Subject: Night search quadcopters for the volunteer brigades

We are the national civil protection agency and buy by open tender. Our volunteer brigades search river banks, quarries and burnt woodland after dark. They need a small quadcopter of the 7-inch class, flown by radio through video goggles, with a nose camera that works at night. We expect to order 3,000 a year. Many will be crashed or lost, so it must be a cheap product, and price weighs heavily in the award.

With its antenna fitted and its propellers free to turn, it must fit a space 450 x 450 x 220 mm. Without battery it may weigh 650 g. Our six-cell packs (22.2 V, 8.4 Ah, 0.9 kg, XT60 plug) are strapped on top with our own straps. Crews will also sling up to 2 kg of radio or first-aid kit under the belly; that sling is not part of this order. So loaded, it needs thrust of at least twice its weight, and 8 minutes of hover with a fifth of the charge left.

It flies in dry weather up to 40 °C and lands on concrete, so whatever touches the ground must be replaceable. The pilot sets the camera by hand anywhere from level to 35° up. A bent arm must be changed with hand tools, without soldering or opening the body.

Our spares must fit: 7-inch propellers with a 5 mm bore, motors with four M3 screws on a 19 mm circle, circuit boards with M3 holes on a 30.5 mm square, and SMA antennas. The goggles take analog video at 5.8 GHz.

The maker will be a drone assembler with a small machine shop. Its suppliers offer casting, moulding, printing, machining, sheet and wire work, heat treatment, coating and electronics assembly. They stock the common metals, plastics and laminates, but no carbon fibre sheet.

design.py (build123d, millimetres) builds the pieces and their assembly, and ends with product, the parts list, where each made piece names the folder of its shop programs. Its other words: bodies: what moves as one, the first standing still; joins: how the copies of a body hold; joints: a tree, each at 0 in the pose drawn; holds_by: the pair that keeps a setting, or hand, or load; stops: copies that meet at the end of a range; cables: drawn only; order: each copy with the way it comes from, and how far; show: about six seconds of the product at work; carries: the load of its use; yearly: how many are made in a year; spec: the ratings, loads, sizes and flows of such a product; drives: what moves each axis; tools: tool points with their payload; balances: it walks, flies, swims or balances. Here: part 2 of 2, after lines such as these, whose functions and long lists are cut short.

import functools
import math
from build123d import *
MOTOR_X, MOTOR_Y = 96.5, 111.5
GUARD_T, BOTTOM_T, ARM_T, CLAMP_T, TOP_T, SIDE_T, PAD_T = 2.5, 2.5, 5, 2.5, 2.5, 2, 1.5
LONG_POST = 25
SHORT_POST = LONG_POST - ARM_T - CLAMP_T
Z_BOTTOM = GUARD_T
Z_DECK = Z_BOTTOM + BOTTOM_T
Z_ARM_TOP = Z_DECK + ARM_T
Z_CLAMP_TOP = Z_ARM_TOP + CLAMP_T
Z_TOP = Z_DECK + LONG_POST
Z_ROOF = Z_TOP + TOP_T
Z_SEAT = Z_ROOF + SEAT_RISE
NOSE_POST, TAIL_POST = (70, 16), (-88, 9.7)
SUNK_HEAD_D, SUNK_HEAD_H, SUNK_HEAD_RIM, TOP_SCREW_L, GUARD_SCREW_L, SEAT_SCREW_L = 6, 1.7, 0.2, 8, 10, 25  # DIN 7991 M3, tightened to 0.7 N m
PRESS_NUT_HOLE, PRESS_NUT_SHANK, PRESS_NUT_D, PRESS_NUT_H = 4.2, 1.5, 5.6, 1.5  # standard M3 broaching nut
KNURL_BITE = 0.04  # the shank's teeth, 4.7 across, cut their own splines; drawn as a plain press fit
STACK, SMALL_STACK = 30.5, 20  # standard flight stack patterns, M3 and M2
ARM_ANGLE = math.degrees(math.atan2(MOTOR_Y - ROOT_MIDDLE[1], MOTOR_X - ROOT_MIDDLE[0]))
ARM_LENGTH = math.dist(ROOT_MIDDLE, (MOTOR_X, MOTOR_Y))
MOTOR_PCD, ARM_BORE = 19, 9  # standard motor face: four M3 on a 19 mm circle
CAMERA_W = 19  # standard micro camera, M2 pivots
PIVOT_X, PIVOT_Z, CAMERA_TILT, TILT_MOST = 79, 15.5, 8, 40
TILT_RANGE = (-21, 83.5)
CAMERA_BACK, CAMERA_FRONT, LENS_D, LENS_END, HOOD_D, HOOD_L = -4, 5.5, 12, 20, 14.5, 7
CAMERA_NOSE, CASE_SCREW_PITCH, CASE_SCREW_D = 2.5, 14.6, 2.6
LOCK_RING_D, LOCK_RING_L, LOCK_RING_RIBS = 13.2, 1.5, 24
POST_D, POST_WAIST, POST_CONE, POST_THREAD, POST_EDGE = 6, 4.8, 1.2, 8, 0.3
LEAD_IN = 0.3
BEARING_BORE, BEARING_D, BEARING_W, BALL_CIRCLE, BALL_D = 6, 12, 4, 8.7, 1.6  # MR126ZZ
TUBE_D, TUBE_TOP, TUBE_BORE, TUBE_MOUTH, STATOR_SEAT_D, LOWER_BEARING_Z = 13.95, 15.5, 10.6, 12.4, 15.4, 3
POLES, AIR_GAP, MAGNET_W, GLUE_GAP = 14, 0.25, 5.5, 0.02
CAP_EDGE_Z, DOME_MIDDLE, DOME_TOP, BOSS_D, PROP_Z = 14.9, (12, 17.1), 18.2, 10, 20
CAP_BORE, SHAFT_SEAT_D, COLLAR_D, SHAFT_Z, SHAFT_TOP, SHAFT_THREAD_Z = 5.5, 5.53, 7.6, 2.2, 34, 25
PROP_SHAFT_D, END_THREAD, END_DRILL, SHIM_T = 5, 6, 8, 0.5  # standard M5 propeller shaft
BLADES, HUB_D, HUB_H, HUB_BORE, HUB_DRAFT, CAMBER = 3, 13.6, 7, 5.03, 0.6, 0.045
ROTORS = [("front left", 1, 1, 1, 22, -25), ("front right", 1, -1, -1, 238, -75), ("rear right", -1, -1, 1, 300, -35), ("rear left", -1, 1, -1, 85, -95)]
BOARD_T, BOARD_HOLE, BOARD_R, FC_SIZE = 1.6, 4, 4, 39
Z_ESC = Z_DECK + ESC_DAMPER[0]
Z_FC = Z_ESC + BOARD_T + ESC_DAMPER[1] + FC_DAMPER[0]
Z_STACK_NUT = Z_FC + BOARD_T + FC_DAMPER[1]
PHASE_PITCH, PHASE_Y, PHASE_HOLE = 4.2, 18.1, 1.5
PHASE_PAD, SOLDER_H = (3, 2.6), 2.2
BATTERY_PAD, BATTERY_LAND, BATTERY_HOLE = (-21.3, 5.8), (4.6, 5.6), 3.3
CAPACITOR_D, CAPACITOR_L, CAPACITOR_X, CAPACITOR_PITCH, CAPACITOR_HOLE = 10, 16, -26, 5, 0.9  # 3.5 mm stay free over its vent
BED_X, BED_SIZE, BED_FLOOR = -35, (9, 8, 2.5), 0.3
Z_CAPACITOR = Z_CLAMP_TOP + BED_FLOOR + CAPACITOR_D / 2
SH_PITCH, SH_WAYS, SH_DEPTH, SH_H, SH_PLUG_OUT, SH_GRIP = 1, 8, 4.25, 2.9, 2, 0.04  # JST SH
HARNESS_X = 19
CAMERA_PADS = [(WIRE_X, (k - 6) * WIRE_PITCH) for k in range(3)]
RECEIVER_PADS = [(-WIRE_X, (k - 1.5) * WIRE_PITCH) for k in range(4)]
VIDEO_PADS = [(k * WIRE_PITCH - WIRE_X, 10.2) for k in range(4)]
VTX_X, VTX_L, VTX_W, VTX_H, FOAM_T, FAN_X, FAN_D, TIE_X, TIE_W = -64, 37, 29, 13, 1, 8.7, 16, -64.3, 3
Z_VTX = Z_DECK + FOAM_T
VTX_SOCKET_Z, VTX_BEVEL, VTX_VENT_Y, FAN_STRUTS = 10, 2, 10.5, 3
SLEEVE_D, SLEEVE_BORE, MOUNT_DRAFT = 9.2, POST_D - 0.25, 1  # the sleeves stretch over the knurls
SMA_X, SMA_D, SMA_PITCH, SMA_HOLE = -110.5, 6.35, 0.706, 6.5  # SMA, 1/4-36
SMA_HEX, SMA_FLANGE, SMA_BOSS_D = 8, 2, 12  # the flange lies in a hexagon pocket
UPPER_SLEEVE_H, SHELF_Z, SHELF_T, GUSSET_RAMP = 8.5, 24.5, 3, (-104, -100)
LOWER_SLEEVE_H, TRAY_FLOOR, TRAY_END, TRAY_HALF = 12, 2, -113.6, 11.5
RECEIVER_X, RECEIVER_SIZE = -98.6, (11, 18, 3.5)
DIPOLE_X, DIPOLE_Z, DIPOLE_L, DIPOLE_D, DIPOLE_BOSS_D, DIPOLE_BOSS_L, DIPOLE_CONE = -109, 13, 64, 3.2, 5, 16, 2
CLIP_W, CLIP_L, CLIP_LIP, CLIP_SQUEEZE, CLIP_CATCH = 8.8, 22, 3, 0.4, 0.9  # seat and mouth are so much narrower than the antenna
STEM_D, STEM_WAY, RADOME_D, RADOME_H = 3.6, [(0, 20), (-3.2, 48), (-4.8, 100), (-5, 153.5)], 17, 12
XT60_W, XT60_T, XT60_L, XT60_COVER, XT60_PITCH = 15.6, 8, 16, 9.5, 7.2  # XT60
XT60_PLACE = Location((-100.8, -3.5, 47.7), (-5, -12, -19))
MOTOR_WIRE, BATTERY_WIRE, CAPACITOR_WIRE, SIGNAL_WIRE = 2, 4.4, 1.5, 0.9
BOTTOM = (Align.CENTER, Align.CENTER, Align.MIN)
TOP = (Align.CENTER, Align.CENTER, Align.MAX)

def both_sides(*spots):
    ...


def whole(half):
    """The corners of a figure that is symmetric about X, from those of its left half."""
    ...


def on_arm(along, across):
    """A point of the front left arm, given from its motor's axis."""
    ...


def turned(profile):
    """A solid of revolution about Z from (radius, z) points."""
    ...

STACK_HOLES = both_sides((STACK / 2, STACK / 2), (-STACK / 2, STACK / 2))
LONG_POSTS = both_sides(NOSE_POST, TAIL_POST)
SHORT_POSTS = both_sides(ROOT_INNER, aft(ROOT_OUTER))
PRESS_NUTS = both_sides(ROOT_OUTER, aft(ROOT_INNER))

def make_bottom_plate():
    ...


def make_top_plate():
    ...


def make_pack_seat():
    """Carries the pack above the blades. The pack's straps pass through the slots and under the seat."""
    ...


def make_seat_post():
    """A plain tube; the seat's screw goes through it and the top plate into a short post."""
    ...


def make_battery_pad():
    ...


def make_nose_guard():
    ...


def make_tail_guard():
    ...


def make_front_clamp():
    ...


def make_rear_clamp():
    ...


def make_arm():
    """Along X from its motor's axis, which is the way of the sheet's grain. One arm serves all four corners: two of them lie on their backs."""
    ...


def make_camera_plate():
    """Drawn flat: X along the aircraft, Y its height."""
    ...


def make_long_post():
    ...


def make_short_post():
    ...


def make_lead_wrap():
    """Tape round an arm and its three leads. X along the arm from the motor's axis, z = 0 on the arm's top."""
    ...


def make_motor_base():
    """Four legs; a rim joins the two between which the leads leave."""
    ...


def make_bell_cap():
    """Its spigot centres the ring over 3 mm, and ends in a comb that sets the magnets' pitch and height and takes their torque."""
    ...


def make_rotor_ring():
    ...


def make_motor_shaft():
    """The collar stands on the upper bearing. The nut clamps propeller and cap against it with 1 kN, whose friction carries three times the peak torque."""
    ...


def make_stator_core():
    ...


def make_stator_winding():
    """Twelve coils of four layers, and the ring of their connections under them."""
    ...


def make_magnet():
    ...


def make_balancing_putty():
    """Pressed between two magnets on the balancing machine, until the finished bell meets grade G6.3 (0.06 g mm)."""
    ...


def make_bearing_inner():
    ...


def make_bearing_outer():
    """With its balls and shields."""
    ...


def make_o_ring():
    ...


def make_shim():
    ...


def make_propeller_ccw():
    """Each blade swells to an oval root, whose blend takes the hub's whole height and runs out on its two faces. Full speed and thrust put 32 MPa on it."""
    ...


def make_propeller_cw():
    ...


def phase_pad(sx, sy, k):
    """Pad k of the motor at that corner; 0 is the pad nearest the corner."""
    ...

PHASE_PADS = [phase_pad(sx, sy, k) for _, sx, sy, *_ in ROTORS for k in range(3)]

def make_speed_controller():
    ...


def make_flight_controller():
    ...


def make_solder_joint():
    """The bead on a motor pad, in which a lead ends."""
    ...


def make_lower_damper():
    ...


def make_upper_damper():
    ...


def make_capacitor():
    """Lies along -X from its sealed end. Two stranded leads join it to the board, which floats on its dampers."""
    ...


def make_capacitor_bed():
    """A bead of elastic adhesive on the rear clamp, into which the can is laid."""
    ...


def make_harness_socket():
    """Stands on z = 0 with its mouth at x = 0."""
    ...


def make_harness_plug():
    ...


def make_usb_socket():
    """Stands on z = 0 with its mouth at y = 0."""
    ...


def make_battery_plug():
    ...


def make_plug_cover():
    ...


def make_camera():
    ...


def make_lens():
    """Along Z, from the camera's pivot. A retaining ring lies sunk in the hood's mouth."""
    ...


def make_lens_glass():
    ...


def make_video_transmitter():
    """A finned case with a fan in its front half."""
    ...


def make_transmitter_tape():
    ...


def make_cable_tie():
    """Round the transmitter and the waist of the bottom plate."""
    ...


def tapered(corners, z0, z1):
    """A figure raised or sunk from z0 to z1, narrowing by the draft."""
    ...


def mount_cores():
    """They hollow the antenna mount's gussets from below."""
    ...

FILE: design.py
def make_antenna_mount():
    """Two sleeves on the tail posts, and a forked shelf for the SMA socket, with gussets above and a keel below. It parts at the shelf's underside."""
    x, y = TAIL_POST
    r, lean, foot = SLEEVE_D / 2, math.tan(math.radians(MOUNT_DRAFT)), Z_TOP - UPPER_SLEEVE_H
    boss, seat, keel_z = SMA_BOSS_D / 2, SHELF_Z + SHELF_T, SHELF_Z - SMA_FLANGE
    shelf = [(x - 9, 0, 3), (x - 2, y - 3.5, 1), (x, y + 3.8, 1), (x - 8, y + 2.5, 6), (SMA_X - 2, boss - 0.8, 0.5)]
    keel = [(x - 9.5, 0, 3), (x - 2, y - 3, 1), (x - 1, y + 1.5, 1), (x - 8, y + 0.5, 6), (SMA_X - 1.5, boss - 1, 0.5)]
    with BuildPart() as part:
        add(tapered(whole(shelf), SHELF_Z, Z_TOP))
        with BuildSketch(Plane.XZ):  # the gussets fall to the socket's seat
            Polygon((SMA_X - boss, seat), (GUSSET_RAMP[0], seat), (GUSSET_RAMP[1], Z_TOP), (SMA_X - boss, Z_TOP), align=None)
        extrude(amount=2 * y, both=True, mode=Mode.SUBTRACT)
        add(tapered(whole(keel), SHELF_Z, keel_z))
        add(mount_cores(), mode=Mode.SUBTRACT)
        with Locations((SMA_X, 0)):
            add(turned([(0, keel_z), (boss - SMA_FLANGE * lean, keel_z), (boss, SHELF_Z), (boss - SHELF_T * lean, seat), (0, seat)]))
        with Locations(*both_sides(TAIL_POST)):
            add(turned([(0, foot), (r - (SHELF_Z - foot) * lean, foot), (r, SHELF_Z), (r - (Z_TOP - SHELF_Z) * lean, Z_TOP), (0, Z_TOP)]))
        with Locations(*[(*spot, Z_TOP) for spot in both_sides(TAIL_POST)]):
            Hole(SLEEVE_BORE / 2)
        with Locations((SMA_X, 0, Z_TOP)):
            Hole(SMA_HOLE / 2)
        with BuildSketch(Plane.XY.offset(SHELF_Z)):  # keys the socket while the antenna is screwed on
            with Locations((SMA_X, 0)):
                RegularPolygon(SMA_HEX / 2, 6, major_radius=False)
        extrude(amount=-SMA_FLANGE, mode=Mode.SUBTRACT)
    return part.part


def dipole_outline(less=0.0, length=DIPOLE_L):
    """(radius, place along it) of the T antenna's middle boss and both rods, thinner by less."""
    half = [((DIPOLE_D - less) / 2, -length / 2), ((DIPOLE_D - less) / 2, -DIPOLE_BOSS_L / 2 - DIPOLE_CONE), ((DIPOLE_BOSS_D - less) / 2, -DIPOLE_BOSS_L / 2)]
    return half + [(r, -along) for r, along in reversed(half)]


def make_receiver_mount():
    """Two sleeves on the tail posts, a tray for the receiver, and a clip that grips its antenna's boss between two shoulders."""
    x, y = TAIL_POST
    r, lean, top = SLEEVE_D / 2, math.tan(math.radians(MOUNT_DRAFT)), Z_DECK + LOWER_SLEEVE_H
    floor, clip_front, clip_top = Z_DECK + TRAY_FLOOR, DIPOLE_X + CLIP_W / 2, DIPOLE_Z + CLIP_LIP
    with BuildPart() as part:
        add(tapered(whole([(x, y + r - 0.3, 0), (TRAY_END, TRAY_HALF, 1.5)]), Z_DECK, top - 0.5))
        with BuildSketch(Plane.XZ):  # the walls fall toward the tail
            Polygon((x - 4, top), (TRAY_END - 1, top), (TRAY_END - 1, floor + 1), align=None)
        extrude(amount=2 * y, both=True, mode=Mode.SUBTRACT)
        with BuildSketch(Plane.XY.offset(floor)):
            with Locations((clip_front, 0)):
                Rectangle(x - clip_front + 2, RECEIVER_SIZE[1] + 1, align=(Align.MIN, Align.CENTER))
        extrude(amount=LOWER_SLEEVE_H, taper=-MOUNT_DRAFT, mode=Mode.SUBTRACT)
        add(tapered(whole([(clip_front - 0.1, CLIP_L / 2, 0.5), (TRAY_END + 0.2, CLIP_L / 2, 1.5)]), floor, clip_top))
        with Locations(*both_sides(TAIL_POST)):
            add(turned([(0, Z_DECK), (r, Z_DECK), (r - LOWER_SLEEVE_H * lean, top), (0, top)]))
        with Locations(*[(*spot, top) for spot in both_sides(TAIL_POST)]):
            Hole(SLEEVE_BORE / 2)
        seat, mouth = dipole_outline(CLIP_SQUEEZE, CLIP_L + 1), dipole_outline(CLIP_SQUEEZE + CLIP_CATCH, CLIP_L + 1)
        with Locations(Location((DIPOLE_X, 0, DIPOLE_Z), (90, 0, 0))):
            add(turned([(0, seat[0][1]), *seat, (0, seat[-1][1])]), mode=Mode.SUBTRACT)
        with BuildSketch(Plane.XY.offset(DIPOLE_Z)):
            with Locations((DIPOLE_X, 0)):
                Polygon(*mouth, *[(-r, along) for r, along in reversed(mouth)], align=None)
        extrude(amount=CLIP_LIP, mode=Mode.SUBTRACT)
        with BuildSketch(Plane.XY.offset(Z_DECK)):  # cored from below
            with Locations((DIPOLE_X, 0)):
                RectangleRounded(CLIP_W - 4, CLIP_L - 4, 1)
        extrude(amount=DIPOLE_Z - DIPOLE_BOSS_D / 2 - Z_DECK - 1.5, taper=MOUNT_DRAFT, mode=Mode.SUBTRACT)
        with Locations((DIPOLE_X, 0, DIPOLE_Z - 1.5)):  # the way of the antenna's lead
            Box(CLIP_W, 2.4, 5, align=(Align.MIN, Align.CENTER, Align.MIN), mode=Mode.SUBTRACT)
    return part.part


def make_receiver():
    """A board in shrink sleeve."""
    with BuildPart() as part:
        Box(*RECEIVER_SIZE, align=BOTTOM)
        fillet(part.edges().filter_by(Axis.Y), 1)
    return part.part


def make_receiver_antenna():
    """A T dipole along Z."""
    with BuildPart() as part:
        add(turned([(0, -DIPOLE_L / 2), *dipole_outline(), (0, DIPOLE_L / 2)]))
        ends = part.edges().filter_by(GeomType.CIRCLE).sort_by(Axis.Z)
        chamfer([ends[0], ends[-1]], 0.5)
    return part.part


def make_sma_socket():
    """A right-angle bulkhead jack; its flange bears on z = 0."""
    with BuildPart() as part:
        with BuildSketch():
            RegularPolygon(SMA_HEX / 2, 6, major_radius=False)
        extrude(amount=-SMA_FLANGE)
        Cylinder(SMA_D / 2, SHELF_T + 7, align=BOTTOM)
        with Locations((0, 0, -SMA_FLANGE)):
            Box(6, 6, 5, align=TOP)
        with Locations((0, 0, -4.5)):
            Cylinder(1.5, 8, align=BOTTOM, rotation=(0, 90, 0))
    return part.part


def make_sma_nut():
    with BuildPart() as part:
        with BuildSketch():
            RegularPolygon(SMA_HEX / 2, 6, major_radius=False)
            Circle(SMA_D / 2, mode=Mode.SUBTRACT)
        extrude(amount=1.6)
    return part.part


def make_video_antenna():
    """Fluted coupling nut, strain relief and stem; z = 0 on the mount's shelf."""
    with BuildPart() as part:
        add(turned([(4.8, 0.2), (5.3, 0.2), (5.9, 1.2), (5.9, 7.8), (4.8, 9.3), (3.1, 9.3), (3.1, 11), (2.5, 11), (2.5, STEM_WAY[0][1] - 1), (STEM_D / 2, STEM_WAY[0][1]), (0, STEM_WAY[0][1]),
                    (0, 7), (SMA_D / 2, 7), (SMA_D / 2, 2), (4.8, 2)]))
        with PolarLocations(7.3, 8):
            Cylinder(1.9, 10, align=BOTTOM, mode=Mode.SUBTRACT)
        with BuildLine(Plane.XZ):
            Spline(*STEM_WAY, tangents=((0, 1), (0, 1)))
        with BuildSketch(Plane.XY.offset(STEM_WAY[0][1])):
            Circle(STEM_D / 2)
        sweep()
    return part.part


def make_antenna_cap():
    with BuildPart() as part:
        add(turned([(0, 0), (2.6, 0), (2.7, 2), (3.2, 2.2), (3.2, 4), (0, 4)]))
        with Locations((0, 0, 4)):
            Cylinder(RADOME_D / 2, RADOME_H, align=BOTTOM)
        fillet(part.edges().filter_by(GeomType.CIRCLE).filter_by(lambda e: e.radius > RADOME_D / 3), 1.8)
        with Locations((0, 0, 4 + RADOME_H / 5)):  # the seam of its lid
            Torus(RADOME_D / 2, 0.2, mode=Mode.SUBTRACT)
    return part.part


# ================================================================ standard fasteners
def screw(head, d, length, key, key_depth):
    """head: its (radius, z) points from the shank to the top."""
    with BuildPart() as part:
        add(turned([(0, -length), (d / 2 - 0.3, -length), (d / 2, 0.3 - length), *head, (0, head[-1][1])]))
        with BuildSketch(Plane.XY.offset(head[-1][1])):
            RegularPolygon(key / 2, 6, major_radius=False)
        extrude(amount=-key_depth, mode=Mode.SUBTRACT)
    return part.part


def countersunk_screw(length):
    return screw([(1.5, -SUNK_HEAD_H), (SUNK_HEAD_D / 2, -SUNK_HEAD_RIM), (SUNK_HEAD_D / 2, 0)], 3, length, 2, 1.2)


def button_screw(length):
    return screw([(1.5, 0), (2.85, 0), (2.85, 0.25), (2.6, 0.66), (2, 1.25), (1.25, 1.65)], 3, length, 2, 1.1)


def cap_screw(d, head_d, key, length):
    return screw([(d / 2, 0), (head_d / 2, 0), (head_d / 2, 0.9 * d), (head_d / 2 - 0.08 * d, d)], d, length, key, 0.55 * d)


def make_press_nut():
    """A broaching nut: its knurled shank is pressed into the clamp, and the screw from below draws its flange down."""
    shank = (PRESS_NUT_HOLE + KNURL_BITE) / 2
    return turned([(1.5, -PRESS_NUT_SHANK), (shank - LEAD_IN, -PRESS_NUT_SHANK), (shank, LEAD_IN - PRESS_NUT_SHANK), (shank, 0), (PRESS_NUT_D / 2, 0), (PRESS_NUT_D / 2, PRESS_NUT_H), (1.5, PRESS_NUT_H)])


def make_stack_nut():
    """Self-locking, for it bears on a soft damper: it is run down its stud until it touches, and half a turn more."""
    with BuildPart() as part:
        with BuildSketch():
            RegularPolygon(2.75, 6, major_radius=False)
        extrude(amount=2.4)
        add(turned([(1.5, 0), (2.75, 0), (3.3, 0.4), (3.3, 2), (2.75, 2.4), (1.5, 2.4)]), mode=Mode.INTERSECT)
        add(turned([(1.5, 2.4), (2.6, 2.4), (2.6, 3.6), (2.2, 4), (1.5, 4)]))
    return part.part


def make_propeller_nut():
    with BuildPart() as part:
        with BuildSketch():
            RegularPolygon(4, 6, major_radius=False)
        extrude(amount=5)
        add(turned([(0, 0), (4.7, 0), (4.7, 4.5), (3.9, 5), (0, 5)]), mode=Mode.INTERSECT)
        add(turned([(0, 0), (5.5, 0), (5.5, 0.8), (3.85, 1.7), (3.85, 6.2), (3.4, 6.8), (2.9, 6.8), (2.9, 6.4), (0, 6.4)]))
        Hole(PROP_SHAFT_D / 2)
    return part.part


# ================================================================ places
UPSIDE_DOWN = Rot(180, 0, 0)
MOTORS = [Location((sx * MOTOR_X, sy * MOTOR_Y, Z_ARM_TOP), (0, 0, sy * (ARM_ANGLE if sx > 0 else 180 - ARM_ANGLE))) for _, sx, sy, *_ in ROTORS]
BELLS = [Location(motor.position, (0, 0, rotor[5])) for motor, rotor in zip(MOTORS, ROTORS)]
PROPELLERS = [Location(motor.position, (0, 0, rotor[4])) * Pos(Z=PROP_Z) for motor, rotor in zip(MOTORS, ROTORS)]
ARMS = [motor * (Pos(Z=-ARM_T) if sx == sy else UPSIDE_DOWN) for motor, (_, sx, sy, *_) in zip(MOTORS, ROTORS)]
BEARING_SEATS = (LOWER_BEARING_Z, TUBE_TOP - BEARING_W)
CAMERA = Location((PIVOT_X, 0, PIVOT_Z), (0, -CAMERA_TILT, 0))
HARNESS_ENDS = [Pos(HARNESS_X, 0, Z_ESC + BOARD_T), Pos(HARNESS_X, 0, Z_FC) * UPSIDE_DOWN]
Z_SHELF_TOP = SHELF_Z + SHELF_T


def at(place, *point):
    return list((place * Pos(*point)).position)


def heading(place, *way):
    return list((place * Pos(*way)).position - place.position)


# ================================================================ wiring
def cable(d, colour, way):
    """way: (point, direction) on the frame, or (point, direction, body)."""
    return {"d": d, "finish": f"{colour} plastic", "through": [[stop[2] if len(stop) > 2 else "frame", list(stop[0]), list(stop[1])] for stop in way]}


def motor_lead(sx, sy, k):
    """From the winding along the arm, over the clamp and round the damper to phase pad k (0: the pad nearest the corner)."""
    down_arm = Vector(-1, 0).rotate(Axis.Z, ARM_ANGLE)
    lane, low, over = (1 - k) * (MOTOR_WIRE + 0.1), Z_ARM_TOP + MOTOR_WIRE / 2 + 0.15, Z_CLAMP_TOP + MOTOR_WIRE / 2 + 0.3
    bundle, z = (1 - k) * (MOTOR_WIRE / 2 + 0.05), over + (0.9 * MOTOR_WIRE if k == 1 else 0)
    inward = (down_arm.X, down_arm.Y, 0)
    way = [((*on_arm(-9.8, lane), low + 1.7), (down_arm.X, down_arm.Y, -0.8)), ((*on_arm(-14.8, lane), low), inward), ((*on_arm(-30, lane), low), inward),
           ((*on_arm(26 - ARM_LENGTH, lane), low), inward), ((*on_arm(10 - ARM_LENGTH, lane), over), inward),
           ((*on_arm(1 - ARM_LENGTH, bundle), z), inward), ((24, 10.1 + bundle, z), (-1, -0.08, 0)), ((16.5 - 2 * k, 9.9 + bundle, z), (-1, 0, 0)),
           ((phase_pad(1, 1, k)[0], PHASE_Y - PHASE_PAD[1] / 2 + 0.1, Z_ESC + BOARD_T + SOLDER_H / 2 + 0.3), (-0.1 * k, 1, -0.45))]
    return cable(MOTOR_WIRE, "black", [((sx * p[0], sy * p[1], p[2]), (sx * d[0], sy * d[1], d[2])) for p, d in way])


def battery_lead(side, colour):
    """Under the top plate, and side by side up through the middle of its tail notch, clear of the edges."""
    x, y, high, bend, lane = BATTERY_PAD[0], side * BATTERY_PAD[1], Z_TOP - BATTERY_WIRE / 2 - 1, 14.5, side * (BATTERY_WIRE / 2 + 0.05)
    return cable(BATTERY_WIRE, colour, [((x, y, Z_ESC + BOARD_T), (0, 0, 1)), ((x, y, high - bend), (0, 0, 1)), ((x - bend, y, high), (-1, 0, 0)), ((-76, lane, high - 0.3), (-1, 0, 0)),
                                        ((-90.5, lane, 32), (-0.78, 0, 0.62)), (at(XT60_PLACE, 0, side * XT60_PITCH / 2, 0), heading(XT60_PLACE, -0.15, 0, 1)),
                                        (at(XT60_PLACE, 0, side * XT60_PITCH / 2, XT60_COVER - 4), heading(XT60_PLACE, 0, 0, 1))])


def capacitor_lead(side, colour):
    x, y, bend = BATTERY_PAD[0], side * CAPACITOR_PITCH / 2, BATTERY_PAD[0] - CAPACITOR_X
    return cable(CAPACITOR_WIRE, colour, [((x, y, Z_ESC + BOARD_T), (0, 0, 1)), ((x, y, Z_CAPACITOR - bend), (0, 0, 1)), ((CAPACITOR_X, y, Z_CAPACITOR), (-1, 0, 0))])


def harness_wire(k, colour):
    y, x = (k - (SH_WAYS - 1) / 2) * SH_PITCH, HARNESS_X + SH_PLUG_OUT
    low, high = Z_ESC + BOARD_T + SH_H / 2, Z_FC - SH_H / 2
    return cable(SIGNAL_WIRE, colour, [((x, y, low), (1, 0, 0)), ((x + 2, y, low), (1, 0, 0)), ((x + 2 + (high - low) / 2, y, (low + high) / 2), (0, 0, 1)), ((x + 2, y, high), (-1, 0, 0)), ((x, y, high), (-1, 0, 0))])


def camera_wire(k, colour):
    (x, y), lane, z = CAMERA_PADS[k], (k - 1) * 1.25, Z_FC + BOARD_T
    return cable(SIGNAL_WIRE, colour, [((x, y, z), (0, 0, 1)), ((x + 4, y, z + 4), (1, 0, 0)), ((40, lane - 2, z + 3), (1, 0, -0.2)), ((56, lane, 8.5), (1, 0, 0)),  # slack for the tilt
                                       (at(CAMERA, CAMERA_BACK - 2.5, lane, 4), heading(CAMERA, 1, 0, 0), "camera")])


def video_wire(k, colour):
    (x, y), z, bend = VIDEO_PADS[k], Z_FC + BOARD_T, 3.2 + k
    return cable(SIGNAL_WIRE, colour, [((x, y, z), (0, 0, 1)), ((x - bend, y, z + bend), (-1, 0, 0)), ((-27, y, z + bend), (-1, 0, 0)),
                                       ((VTX_X + VTX_L / 2 + 2, y, Z_VTX + VTX_SOCKET_Z + k - 1.5), (-1, 0, 0))])


def receiver_wire(k, colour):
    (x, y), z, lane = RECEIVER_PADS[k], Z_FC + BOARD_T, (k - 1.5) * SIGNAL_WIRE * 1.1 - 2.9
    return cable(SIGNAL_WIRE, colour, [((x, y, z), (0, 0, 1)), ((x - 3.4, y, z + 3.4), (-1, 0, 0)), ((-46, y, z + 3.3), (-1, 0, 0)), ((-78, lane, 21.5), (-1, 0, 0)), ((-86, lane, 15.5), (-0.3, 0, -1)),
                                       ((RECEIVER_X + RECEIVER_SIZE[0] / 2, lane, Z_DECK + TRAY_FLOOR + 2), (-1, 0, 0))])


# Rail BAT: six-cell pack, 22.2 V (25.2 V full), through the XT60 plug and 12 AWG leads to the speed controller; 36 A in flight, 170 A for three seconds, then 60 A at most by the flight controller's setting; the board bears 80 A lasting.
#   The capacitor hangs on it by two 22 AWG silicone leads. With it and two ceramics at each half bridge, braking and switching lift the rail to 33 V at most; the transistors (BSZ018N04LS6) bear 40 V.
#   Each motor: its own three-phase bridge on the speed controller, three 18 AWG silicone leads in the propeller's wash; 20 A lasting, 42 A (1000 W) for ten seconds.
#   No brakes or encoders: a comparator between the idle phase and the star point gives the rotor's place. A converter on the speed controller gives its four controllers 3.3 V.
#   The eight-wire harness takes BAT (0.6 A), the current reading and telemetry up to the flight controller, and four throttle signals down.
# Rail 9 V, 1 A: a converter on the flight controller; video transmitter with its fan (supply, ground, control).
# Rail 5 V, 1 A: a converter on the flight controller; camera (supply, ground, ground, two serial lines).
# Rail 3.3 V, 0.2 A: from 5 V or from USB, each through a diode of its own; processor, gyroscope, barometer, overlay chip and log memory, all on the board.
# There is no stop button: the motors stop on command or on loss of the link, and pulling the XT60 plug cuts every rail.
CABLES = [
    *[motor_lead(sx, sy, k) for _, sx, sy, *_ in ROTORS for k in range(3)],
    battery_lead(-1, "red"), battery_lead(1, "black"), capacitor_lead(-1, "red"), capacitor_lead(1, "black"),
    *[harness_wire(k, colour) for k, colour in enumerate(("red", "black", "yellow", "orange", "grey", "white", "blue", "green"))],
    *[camera_wire(k, colour) for k, colour in enumerate(("yellow", "red", "black"))],
    *[video_wire(k, colour) for k, colour in enumerate(("red", "black", "yellow", "white"))],
    *[receiver_wire(k, colour) for k, colour in enumerate(("red", "black", "yellow", "white"))],
    cable(1.8, "black", [((VTX_X - VTX_L / 2 - 3, 0, Z_VTX + 7), (-1, 0, 0)), ((SMA_X + 8, 0, SHELF_Z - 4.5), (-1, 0, 0))]),
    cable(1.1, "black", [((RECEIVER_X + 2, 0, Z_DECK + TRAY_FLOOR + RECEIVER_SIZE[2] + 0.55), (-1, 0, 0)), ((DIPOLE_X + DIPOLE_BOSS_D / 2, 0, DIPOLE_Z), (-1, 0, 0))]),
]


# ================================================================ order of assembly
def copies(name, first, last=None):
    return [f"{name}-{k}" for k in range(first, (last or first) + 1)]


def put(names, way=(0, 0, 1), travel=40):
    return {"put": names, "from": list(way), "travel": travel}


BELOW = (0, 0, -1)


def magnets(n):
    return copies("Magnet", POLES * (n - 1) + 1, POLES * n)


def propeller(n):
    return f"Propeller {'CCW' if ROTORS[n - 1][3] > 0 else 'CW'}-{(n + 1) // 2}"


def motor_steps(n):
    lower, upper = ([f"Bearing outer-{k}", f"Bearing inner-{k}"] for k in (2 * n - 1, 2 * n))
    return [
        {"group": f"bell {n}", "steps": [{"put": [f"Bell cap-{n}"]}, put([f"Motor shaft-{n}"], BELOW), put([f"Rotor ring-{n}"], BELOW), put(magnets(n), BELOW),
                                         {"put": [f"Balancing putty-{n}"], "in_place": "poured"}]},  # the bell is balanced here
        {"group": f"motor {n}", "steps": [{"put": [f"Motor base-{n}"]}, put(lower, BELOW), put(upper), put([f"Stator core-{n}", f"Stator winding-{n}"]), put([f"@bell {n}"]),
                                          put([f"O-ring-{n}"], BELOW), put([f"Shim-{n}"], BELOW), put([f"Shaft screw-{n}"], BELOW)]},
        put([f"@motor {n}"]), put(copies("Motor screw", 4 * n - 3, 4 * n), BELOW)]


ORDER = [
    {"put": ["Bottom plate-1"]},
    *[put([f"Arm-{n}"]) for n in range(1, 5)],
    {"group": "front clamp", "steps": [{"put": ["Front clamp-1"]}, put(copies("Press nut", 1, 2))]},
    {"group": "rear clamp", "steps": [{"put": ["Rear clamp-1"]}, put(copies("Press nut", 3, 4))]},
    put(["@front clamp"]), put(["@rear clamp"]), put(copies("Clamp screw", 1, 4), BELOW),
    put(copies("Arm screw", 1, 4), BELOW), put(copies("Short post", 1, 4)),
    put(["Nose guard-1", "Tail guard-1"], BELOW), put(copies("Guard screw", 1, 4), BELOW), put(copies("Long post", 1, 4)),
    *[step for n in range(1, 5) for step in motor_steps(n)],
    put(copies("Stack screw", 1, 4), BELOW),
    {"group": "speed controller", "steps": [{"put": ["Speed controller-1"]}, put(["Harness socket-1"]), put(copies("Lower damper", 1, 4), BELOW), put(["Harness plug-1"], (1, 0, 0), 10)]},
    put(["@speed controller"]), {"put": ["Capacitor bed-1"], "in_place": "poured"}, put(["Capacitor-1"]),
    put(copies("Solder joint", 1, 12)), {"put": copies("Lead wrap", 1, 4), "in_place": "wound"},
    {"group": "flight controller", "steps": [{"put": ["Flight controller-1"]}, put(["USB socket-1"]), put(["Harness socket-2"], BELOW), put(copies("Upper damper", 1, 4), BELOW)]},
    put(["@flight controller"]), put(copies("Stack nut", 1, 4)), put(["Harness plug-2"], (1, 0, 0), 10),
    {"group": "camera", "steps": [{"put": ["Camera-1", "Lens-1", "Lens glass-1"]}, put(["Camera plate-1"], (0, 1, 0)), put(["Camera plate-2"], (0, -1, 0)),
                                  put(["Camera screw-1"], (0, 1, 0)), put(["Camera screw-2"], (0, -1, 0))]},
    put(["@camera"]),
    put(["Transmitter tape-1"]), put(["Video transmitter-1"]), {"put": ["Cable tie-1"], "in_place": "tied"},
    put(["Receiver mount-1"]), put(["Receiver-1"]), put(["Receiver antenna-1"]),
    {"group": "antenna mount", "steps": [{"put": ["Antenna mount-1"]}, put(["SMA socket-1"], BELOW), put(["SMA nut-1"])]},
    put(["@antenna mount"]), put(["Video antenna-1", "Antenna cap-1"]),
    put(["Top plate-1"], travel=10), put(copies("Top screw", 1, 4)),
    put(copies("Seat post", 1, 4)), put(["Pack seat-1"]), put(copies("Seat screw", 1, 4)), put(["Battery pad-1"]), put(["Battery plug-1", "Plug cover-1"]),
    put([propeller(n) for n in range(1, 5)]), put(copies("Propeller nut", 1, 4)),
]


# ================================================================ product
def thread(male, d, pitch, start, end):
    return {"male": male, "d": d, "pitch": pitch, "from": list(start), "to": list(end)}


def made(name, material, finish, **more):
    return {name: {"folder": name.lower().replace(" ", "_"), "material": material, "finish": finish, **more}}


def sunk_screw(length, grams):
    return {"bought": f"countersunk hexagon socket screw DIN 7991 M3x{length}", "material": "steel", "finish": BLACK_STEEL, "grams": grams,
            "threads": [thread(True, 3, 0.5, (0, 0, -SUNK_HEAD_H), (0, 0, -length))]}


def post_threads(length):
    return [thread(False, 3, 0.5, (0, 0, 0), (0, 0, POST_THREAD)), thread(False, 3, 0.5, (0, 0, length), (0, 0, length - POST_THREAD))]


def rotor_body(n):
    return [*[f"{name}-{n}" for name in ("Motor shaft", "Bell cap", "Rotor ring", "Balancing putty", "O-ring", "Shim", "Shaft screw", "Propeller nut")], propeller(n), *magnets(n), *copies("Bearing inner", 2 * n - 1, 2 * n)]


def motor_joins(n):
    return [[f"Stator core-{n}", f"Motor base-{n}", "glue"], [f"Motor shaft-{n}", f"Bell cap-{n}", "press"], [f"Rotor ring-{n}", f"Bell cap-{n}", "glue"], [f"Lead wrap-{n}", f"Arm-{n}", "glue"],
            *[[name, f"Rotor ring-{n}", "glue"] for name in (*magnets(n), f"Balancing putty-{n}")],
            *[[ring, f"Motor base-{n}", "glue"] for ring in copies("Bearing outer", 2 * n - 1, 2 * n)]]  # retaining compound


def locked_threads():
    """Each screw with the piece that it turns into."""
    posts = copies("Long post", 1, 4) + copies("Short post", 1, 4)
    return [*zip(copies("Top screw", 1, 4) + copies("Seat screw", 1, 4), posts), *zip(copies("Guard screw", 1, 4) + copies("Arm screw", 1, 4), posts), *zip(copies("Clamp screw", 1, 4), copies("Press nut", 1, 4)),
            *zip(copies("Shaft screw", 1, 4), copies("Motor shaft", 1, 4)), *[(name, f"Motor base-{k // 4 + 1}") for k, name in enumerate(copies("Motor screw", 1, 16))],
            *[(name, "Bottom plate-1") for name in copies("Stack screw", 1, 4)], *[(name, "Camera-1") for name in copies("Camera screw", 1, 2)]]


LAMINATE = "phenolic laminate"
FRAME_SHEET = "aluminium 7075-T6"
TOUGH_SHEET = "aluminium 6061-T6"
PROPELLER_PLASTIC = "PA6-GF30"
CARBON, DARK_ANODISED, BLACK_STEEL = "#3b3d40 plastic", "#3b3d40 anodised aluminium", "blackened steel"
MOTOR_KIT = "frameless brushless outrunner motor 2808, 12 slots, 14 poles, 1300 rpm/V, 25 V 1000 W"
BEARING = "ball bearing MR126ZZ 6x12x4"
CAMERA_UNIT = "analog low-light camera 19 mm, 1500 TVL, M12 lens, 5 V 1 W"
ANTENNA_UNIT = "5.8 GHz circularly polarised antenna, SMA, 170 mm"
PLUG_UNIT = "XT60H male plug with cover, 60 A"
ROTOR_SPEED, THRUST = 21500 * 6, 25  # degrees a second, newtons

if __name__ == "__main__":
    arm, wrap, side_plate, long_post, short_post, seat_post = make_arm(), make_lead_wrap(), make_camera_plate(), make_long_post(), make_short_post(), make_seat_post()

    base, cap, ring, shaft, core, winding, magnet = make_motor_base(), make_bell_cap(), make_rotor_ring(), make_motor_shaft(), make_stator_core(), make_stator_winding(), make_magnet()
    putty, inner, outer, o_ring, shim, ccw, cw = make_balancing_putty(), make_bearing_inner(), make_bearing_outer(), make_o_ring(), make_shim(), make_propeller_ccw(), make_propeller_cw()
    press_nut, stack_nut, propeller_nut, socket, plug = make_press_nut(), make_stack_nut(), make_propeller_nut(), make_harness_socket(), make_harness_plug()
    lower_damper, upper_damper, solder_joint = make_lower_damper(), make_upper_damper(), make_solder_joint()
    top_screw, guard_screw, seat_screw, motor_screw, camera_screw = countersunk_screw(TOP_SCREW_L), countersunk_screw(GUARD_SCREW_L), countersunk_screw(SEAT_SCREW_L), cap_screw(3, 5.5, 2.5, 8), cap_screw(2, 3.8, 1.5, 6)
    shaft_screw, clamp_screw, arm_screw, stack_screw = button_screw(5), button_screw(12), button_screw(16), button_screw(25)
    assembly = Compound(children=[
        Pos(Z=Z_BOTTOM) * make_bottom_plate(),  # Bottom plate-1
        *[place * arm for place in ARMS],  # Arm
        Pos(Z=Z_ARM_TOP) * make_front_clamp(),  # Front clamp-1
        Pos(Z=Z_ARM_TOP) * Rot(Z=180) * make_rear_clamp(),  # Rear clamp-1
        Pos(Z=GUARD_T) * UPSIDE_DOWN * make_nose_guard(),  # Nose guard-1
        Pos(Z=GUARD_T) * UPSIDE_DOWN * make_tail_guard(),  # Tail guard-1
        Pos(Z=Z_TOP) * make_top_plate(),  # Top plate-1
        *[Pos(x, y, Z_ROOF) * seat_post for x, y in SHORT_POSTS],  # Seat post
        Pos(Z=Z_SEAT) * make_pack_seat(),  # Pack seat-1
        Pos(Z=Z_SEAT + TOP_T) * make_battery_pad(),  # Battery pad-1
        *[Pos(Y=y) * Rot(X=90) * side_plate for y in (CAMERA_W / 2 + SIDE_T, -CAMERA_W / 2)],  # Camera plate
        *[Pos(x, y, Z_DECK) * long_post for x, y in LONG_POSTS],  # Long post
        *[Pos(x, y, Z_CLAMP_TOP) * short_post for x, y in SHORT_POSTS],  # Short post
        *[Pos(x, y, Z_CLAMP_TOP) * press_nut for x, y in PRESS_NUTS],  # Press nut
        *[Pos(x, y, Z_BOTTOM) * UPSIDE_DOWN * clamp_screw for x, y in PRESS_NUTS],  # Clamp screw
        *[Pos(x, y, Z_BOTTOM) * UPSIDE_DOWN * arm_screw for x, y in SHORT_POSTS],  # Arm screw
        *[Pos(x, y, 0) * UPSIDE_DOWN * guard_screw for x, y in LONG_POSTS],  # Guard screw
        *[Pos(x, y, Z_ROOF) * top_screw for x, y in LONG_POSTS],  # Top screw
        *[Pos(x, y, Z_SEAT + TOP_T) * seat_screw for x, y in SHORT_POSTS],  # Seat screw
        *[motor * base for motor in MOTORS],  # Motor base
        *[motor * core for motor in MOTORS],  # Stator core
        *[motor * winding for motor in MOTORS],  # Stator winding
        *[motor * Pos(Z=z) * outer for motor in MOTORS for z in BEARING_SEATS],  # Bearing outer
        *[bell * Pos(Z=z) * inner for bell in BELLS for z in BEARING_SEATS],  # Bearing inner
        *[bell * shaft for bell in BELLS],  # Motor shaft
        *[bell * cap for bell in BELLS],  # Bell cap
        *[bell * ring for bell in BELLS],  # Rotor ring
        *[bell * Rot(Z=360 * k / POLES) * magnet for bell in BELLS for k in range(POLES)],  # Magnet
        *[bell * Rot(Z=180 / POLES) * putty for bell in BELLS],  # Balancing putty
        *[bell * Pos(Z=(SHAFT_Z + LOWER_BEARING_Z) / 2) * o_ring for bell in BELLS],  # O-ring
        *[bell * Pos(Z=SHAFT_Z - SHIM_T) * shim for bell in BELLS],  # Shim
        *[bell * Pos(Z=SHAFT_Z - SHIM_T) * UPSIDE_DOWN * shaft_screw for bell in BELLS],  # Shaft screw
        *[motor * Rot(Z=45 + 90 * k) * Pos(MOTOR_PCD / 2, 0, -ARM_T) * UPSIDE_DOWN * motor_screw for motor in MOTORS for k in range(4)],  # Motor screw
        *[place * ccw for place, rotor in zip(PROPELLERS, ROTORS) if rotor[3] > 0],  # Propeller CCW
        *[place * cw for place, rotor in zip(PROPELLERS, ROTORS) if rotor[3] < 0],  # Propeller CW
        *[place * Pos(Z=HUB_H) * propeller_nut for place in PROPELLERS],  # Propeller nut
        *[motor * wrap for motor in MOTORS],  # Lead wrap
        *[Pos(x, y, Z_BOTTOM) * UPSIDE_DOWN * stack_screw for x, y in STACK_HOLES],  # Stack screw
        *[Pos(x, y, Z_ESC) * lower_damper for x, y in STACK_HOLES],  # Lower damper
        *[Pos(x, y, Z_FC) * upper_damper for x, y in STACK_HOLES],  # Upper damper
        *[Pos(x, y, Z_STACK_NUT) * stack_nut for x, y in STACK_HOLES],  # Stack nut
        Pos(Z=Z_ESC) * make_speed_controller(),  # Speed controller-1
        *[Pos(x, y, Z_ESC + BOARD_T) * solder_joint for x, y in PHASE_PADS],  # Solder joint
        Pos(Z=Z_FC) * make_flight_controller(),  # Flight controller-1
        *[place * socket for place in HARNESS_ENDS],  # Harness socket
        *[place * plug for place in HARNESS_ENDS],  # Harness plug
        Pos(0, -FC_SIZE / 2, Z_FC + BOARD_T) * make_usb_socket(),  # USB socket-1
        Pos(BED_X, 0, Z_CLAMP_TOP) * make_capacitor_bed(),  # Capacitor bed-1
        Pos(CAPACITOR_X, 0, Z_CAPACITOR) * make_capacitor(),  # Capacitor-1
        XT60_PLACE * make_battery_plug(),  # Battery plug-1
        XT60_PLACE * make_plug_cover(),  # Plug cover-1
        CAMERA * make_camera(),  # Camera-1
        CAMERA * Rot(Y=90) * make_lens(),  # Lens-1
        CAMERA * Rot(Y=90) * make_lens_glass(),  # Lens glass-1
        *[CAMERA * Rot(X=-90 * side) * Pos(Z=CAMERA_W / 2 + SIDE_T) * camera_screw for side in (1, -1)],  # Camera screw
        Pos(VTX_X, 0, Z_DECK) * make_transmitter_tape(),  # Transmitter tape-1
        Pos(VTX_X, 0, Z_VTX) * make_video_transmitter(),  # Video transmitter-1
        Pos(X=TIE_X) * make_cable_tie(),  # Cable tie-1
        Location() * make_antenna_mount(),  # Antenna mount-1
        Location() * make_receiver_mount(),  # Receiver mount-1
        Pos(RECEIVER_X, 0, Z_DECK + TRAY_FLOOR) * make_receiver(),  # Receiver-1
        Pos(DIPOLE_X, 0, DIPOLE_Z) * Rot(X=90) * make_receiver_antenna(),  # Receiver antenna-1
        Pos(SMA_X, 0, SHELF_Z) * make_sma_socket(),  # SMA socket-1
        Pos(SMA_X, 0, Z_SHELF_TOP) * make_sma_nut(),  # SMA nut-1
        Pos(SMA_X, 0, Z_SHELF_TOP) * make_video_antenna(),  # Video antenna-1
        Pos(SMA_X + STEM_WAY[-1][0], 0, Z_SHELF_TOP + STEM_WAY[-1][1]) * make_antenna_cap(),  # Antenna cap-1
    ])

product = {
    "name": "7-inch FPV quadcopter with night camera",
    "yearly": 3000,
    "pieces": {
        **made("Bottom plate", FRAME_SHEET, DARK_ANODISED, threads=[thread(False, 3, 0.5, (*spot, 0), (*spot, BOTTOM_T)) for spot in STACK_HOLES]),
        **made("Arm", FRAME_SHEET, DARK_ANODISED),
        **made("Front clamp", TOUGH_SHEET, DARK_ANODISED),
        **made("Rear clamp", TOUGH_SHEET, DARK_ANODISED),
        **made("Top plate", TOUGH_SHEET, DARK_ANODISED),
        **made("Pack seat", TOUGH_SHEET, DARK_ANODISED),
        **made("Nose guard", TOUGH_SHEET, DARK_ANODISED),
        **made("Tail guard", TOUGH_SHEET, DARK_ANODISED),
        **made("Camera plate", LAMINATE, CARBON),
        **made("Battery pad", "rubber EPDM", "#45484d rubber"),
        **made("Long post", "aluminium 6061-T6", "aluminium", threads=post_threads(LONG_POST)),
        **made("Short post", "aluminium 6061-T6", "aluminium", threads=post_threads(SHORT_POST)),
        **made("Seat post", "aluminium 6061-T6", "aluminium"),
        **made("Motor base", "aluminium 7075-T6", "#a9a59d anodised aluminium"),
        **made("Bell cap", "aluminium 7075-T6", "#77726c anodised aluminium"),
        **made("Rotor ring", "free-cutting steel 11SMnPb30", "nickel"),
        **made("Motor shaft", "stainless steel 420", "stainless steel"),
        **made("Propeller CCW", PROPELLER_PLASTIC, "#6b6e73 plastic"),
        **made("Propeller CW", PROPELLER_PLASTIC, "#6b6e73 plastic"),
        **made("Antenna mount", "TPU", "#5c5e61 plastic"),
        **made("Receiver mount", "TPU", "#5c5e61 plastic"),
        **made("Speed controller", "FR4", "black plastic"),
        **made("Flight controller", "FR4", "black plastic"),
        "Stator core": {"bought": MOTOR_KIT, "material": "electrical steel M270-35A", "finish": "#33423a paint", "grams": 13},
        "Stator winding": {"bought": MOTOR_KIT, "material": "copper", "finish": "copper", "grams": 8},
        "Magnet": {"bought": MOTOR_KIT, "material": "neodymium N52H", "finish": "nickel", "grams": 0.47},
        "Balancing putty": {"bought": "filled epoxy resin, two-part, for balancing", "material": "epoxy resin", "finish": "#2f62b5 plastic", "grams": 0.01},
        "Bearing outer": {"bought": BEARING, "material": "bearing steel 100Cr6", "finish": "steel", "grams": 1.2},
        "Bearing inner": {"bought": BEARING, "material": "bearing steel 100Cr6", "finish": "steel", "grams": 0.5},
        "O-ring": {"bought": "ORING 6x1"},
        "Shim": {"bought": "shim washer 3.1 x 8 x 0.5", "material": "brass", "finish": "brass", "grams": 0.2},
        "Shaft screw": {"bought": "ISO7380 M3x5", "finish": BLACK_STEEL},
        "Motor screw": {"bought": "ISO4762 M3x8", "finish": BLACK_STEEL},
        "Clamp screw": {"bought": "ISO7380 M3x12", "finish": BLACK_STEEL},
        "Arm screw": {"bought": "ISO7380 M3x16", "finish": BLACK_STEEL},
        "Stack screw": {"bought": "ISO7380 M3x25", "finish": BLACK_STEEL},
        "Guard screw": sunk_screw(GUARD_SCREW_L, 0.55),
        "Top screw": sunk_screw(TOP_SCREW_L, 0.47),
        "Seat screw": sunk_screw(SEAT_SCREW_L, 1.15),
        "Camera screw": {"bought": "ISO4762 M2x6", "finish": BLACK_STEEL},
        "Press nut": {"bought": "knurled broaching press nut M3, KF2 type", "material": "steel", "finish": BLACK_STEEL, "grams": 0.3,
                      "threads": [thread(False, 3, 0.5, (0, 0, -PRESS_NUT_SHANK), (0, 0, PRESS_NUT_H))]},
        "Stack nut": {"bought": "ISO10511 M3", "finish": BLACK_STEEL},
        "Propeller nut": {"bought": "flanged nylon-insert lock nut DIN 6926 M5", "material": "steel", "finish": BLACK_STEEL, "grams": 1.7, "threads": [thread(False, 5, 0.8, (0, 0, 0), (0, 0, 6.4))]},
        "Lower damper": {"bought": "silicone stack grommet M3 x 9.1", "material": "silicone", "finish": "#d6c91e rubber", "grams": 0.2},
        "Upper damper": {"bought": "silicone stack grommet M3 x 7.5", "material": "silicone", "finish": "#d6c91e rubber", "grams": 0.15},
        "Lead wrap": {"bought": "PVC insulating tape, wound", "material": "PVC", "finish": "#34373d plastic", "grams": 0.9},
        "Solder joint": {"bought": "solder SAC305", "material": "tin", "finish": "nickel", "grams": 0.08},  # melted in place from wire
        "Harness socket": {"bought": "JST SM08B-SRSS-TB socket, 1 A", "material": "PA6", "finish": "#e8e2d0 plastic", "grams": 0.2},
        "Harness plug": {"bought": "JST SHR-08V-S plug, 1 A", "material": "PA6", "finish": "white plastic", "grams": 0.1},
        "USB socket": {"bought": "USB-C receptacle, 16 pins", "material": "stainless steel 304", "finish": "stainless steel", "grams": 0.8},
        "Capacitor": {"bought": "polymer electrolytic capacitor 1000 uF 35 V, 10 x 16, with silicone leads", "material": "aluminium", "finish": "black plastic", "grams": 3},
        "Capacitor bed": {"bought": "elastic polyurethane adhesive", "material": "rubber", "finish": "black rubber", "grams": 0.1},
        "Battery plug": {"bought": PLUG_UNIT, "material": "PA6", "finish": "#f7cf0a plastic", "grams": 3.4},
        "Plug cover": {"bought": PLUG_UNIT, "material": "PA6", "finish": "#74777f plastic", "grams": 0.8},
        "Camera": {"bought": CAMERA_UNIT, "material": "ABS", "finish": "#26252d plastic", "grams": 6.5,
                   "threads": [thread(False, 2, 0.4, (0, side * CAMERA_W / 2, 0), (0, side * (CAMERA_W / 2 - 4.5), 0)) for side in (1, -1)]
                   + [thread(False, LENS_D, 0.5, (CAMERA_FRONT, 0, 0), (CAMERA_FRONT + CAMERA_NOSE + LOCK_RING_L, 0, 0))]},
        "Lens": {"bought": CAMERA_UNIT, "material": "aluminium", "finish": "black paint", "grams": 4.4, "threads": [thread(True, LENS_D, 0.5, (0, 0, CAMERA_FRONT), (0, 0, LENS_END - HOOD_L - 1))]},
        "Lens glass": {"bought": CAMERA_UNIT, "material": "glass", "finish": "clear", "grams": 0.4},
        "Video transmitter": {"bought": "analog video transmitter 5.8 GHz 1.6 W with heat sink and fan, 9 V 8 W", "material": "aluminium", "finish": "#1c1c20 paint", "grams": 17},
        "Transmitter tape": {"bought": "double-sided foam tape 1 mm", "material": "foam", "finish": "black rubber", "grams": 0.2},
        "Cable tie": {"bought": "cable tie 3 x 150", "material": "PA6", "finish": "black plastic", "grams": 0.4},
        "Receiver": {"bought": "radio control receiver 2.4 GHz in shrink sleeve, 5 V 0.5 W", "material": "FR4", "finish": "black plastic", "grams": 1.2},
        "Receiver antenna": {"bought": "T dipole antenna 2.4 GHz, U.FL", "material": "PVC", "finish": "#3a3a3c plastic", "grams": 1.5},
        "SMA socket": {"bought": "SMA bulkhead jack on an MMCX pigtail", "material": "brass", "finish": "brass", "grams": 3.5, "threads": [thread(True, SMA_D, SMA_PITCH, (0, 0, 0), (0, 0, SHELF_T + 7))]},
        "SMA nut": {"bought": "SMA panel nut 1/4-36", "material": "brass", "finish": "brass", "grams": 0.3, "threads": [thread(False, SMA_D, SMA_PITCH, (0, 0, 0), (0, 0, 1.6))]},
        "Video antenna": {"bought": ANTENNA_UNIT, "material": "PVC", "finish": "#252628 plastic", "grams": 9, "threads": [thread(False, SMA_D, SMA_PITCH, (0, 0, 2), (0, 0, 7))]},
        "Antenna cap": {"bought": ANTENNA_UNIT, "material": "PC", "finish": "#c4262c plastic", "grams": 2.5},
    },
    "bodies": {"frame": ["Bottom plate-1"], **{f"{rotor[0]} rotor": rotor_body(n) for n, rotor in enumerate(ROTORS, 1)},
               "camera": ["Camera-1", "Lens-1", "Lens glass-1", "Camera screw-1", "Camera screw-2"]},
    "joins": [
        *[join for n in range(1, 5) for join in motor_joins(n)],
        *[[*pair, "glue"] for pair in locked_threads()],  # medium thread lock (a locking patch at the camera), which a key undoes
        *[[f"Press nut-{n}", "Front clamp-1" if n < 3 else "Rear clamp-1", "press"] for n in range(1, 5)],
        *[[mount, f"Long post-{n}", "press"] for mount in ("Antenna mount-1", "Receiver mount-1") for n in (3, 4)],
        ["Lens glass-1", "Lens-1", "glue"], ["Battery pad-1", "Pack seat-1", "glue"], ["Transmitter tape-1", "Bottom plate-1", "glue"], ["Video transmitter-1", "Transmitter tape-1", "glue"],
        ["Receiver-1", "Receiver mount-1", "glue"],  # thin double-sided tape, which peels off
        ["Capacitor bed-1", "Rear clamp-1", "glue"], ["Capacitor-1", "Capacitor bed-1", "glue"],
        ["Cable tie-1", "Video transmitter-1", "tie"], ["Receiver antenna-1", "Receiver mount-1", "snap"],
        *[[name, "Speed controller-1", "solder"] for name in copies("Solder joint", 1, 12)],
        ["USB socket-1", "Flight controller-1", "solder"],
        ["Harness socket-1", "Speed controller-1", "solder"], ["Harness socket-2", "Flight controller-1", "solder"],
        *[[f"Harness plug-{n}", f"Harness socket-{n}", "press"] for n in (1, 2)],  # plugs held by friction and pulled by hand
        *[[f"{damper_name}-{n}", board_name, "snap"] for damper_name, board_name in (("Lower damper", "Speed controller-1"), ("Upper damper", "Flight controller-1")) for n in range(1, 5)],
    ],
    "joints": [
        *[{"name": rotor[0], "type": "hinge", "on": "frame", "moves": f"{rotor[0]} rotor", "at": list(motor.position), "axis": [0, 0, rotor[3]]} for rotor, motor in zip(ROTORS, MOTORS)],
        {"name": "camera tilt", "type": "hinge", "on": "frame", "moves": "camera", "at": [PIVOT_X, 0, PIVOT_Z], "axis": [0, -1, 0], "range": list(TILT_RANGE),
         "holds_by": ["Camera-1", "Camera plate-1"]},  # set by hand between level and TILT_MOST; the screws' friction holds it
    ],
    "stops": [{"joint": "camera tilt", "at": end, "between": pair} for end, pair in zip(TILT_RANGE, (["Camera-1", "Bottom plate-1"], ["Lens-1", "Top plate-1"]))],
    "drives": [{"joint": rotor[0], "by": [f"Stator core-{n}", magnets(n)[0]], "rated": 0.15, "peak": 0.3, "speed": ROTOR_SPEED, "brake": False} for n, rotor in enumerate(ROTORS, 1)],
    "tools": [{"on": "Bottom plate-1", "at": [0, 0, Z_BOTTOM], "payload_kg": 2}],  # the rated load, slung from the bridge between the belly's two slots
    "balances": True,
    "cables": CABLES,
    "order": ORDER,
    "carries": [{"on": ["Battery pad-1"], "newtons": 66}],  # a 0.9 kg pack presses with 60 N when full thrust drives the unladen aircraft at 6.8 g, and harder if the aircraft comes out lighter; pack and straps are not part of the aircraft
    "show": [
        {"move": {"camera tilt": TILT_MOST - CAMERA_TILT}, "seconds": 1},
        {"move": {"camera tilt": 10, **{rotor[0]: 360 for rotor in ROTORS}}, "seconds": 1.5},
        {"move": {rotor[0]: 2880 for rotor in ROTORS}, "seconds": 3.5, "steady": True},
    ],
    "spec": {
        "grams": 595,  # without the battery; an estimate from the masses of like parts
        "volts": 22.2,
        "mates": [["Motor base-1", f"PCD {MOTOR_PCD}"], ["Motor shaft-1", "M5"], ["Flight controller-1", f"holes {STACK}"]],
        "loads": [{"on": f"Motor base-{n}", "newtons": THRUST, "way": [0, 0, 1]} for n in range(1, 5)],
    },
}
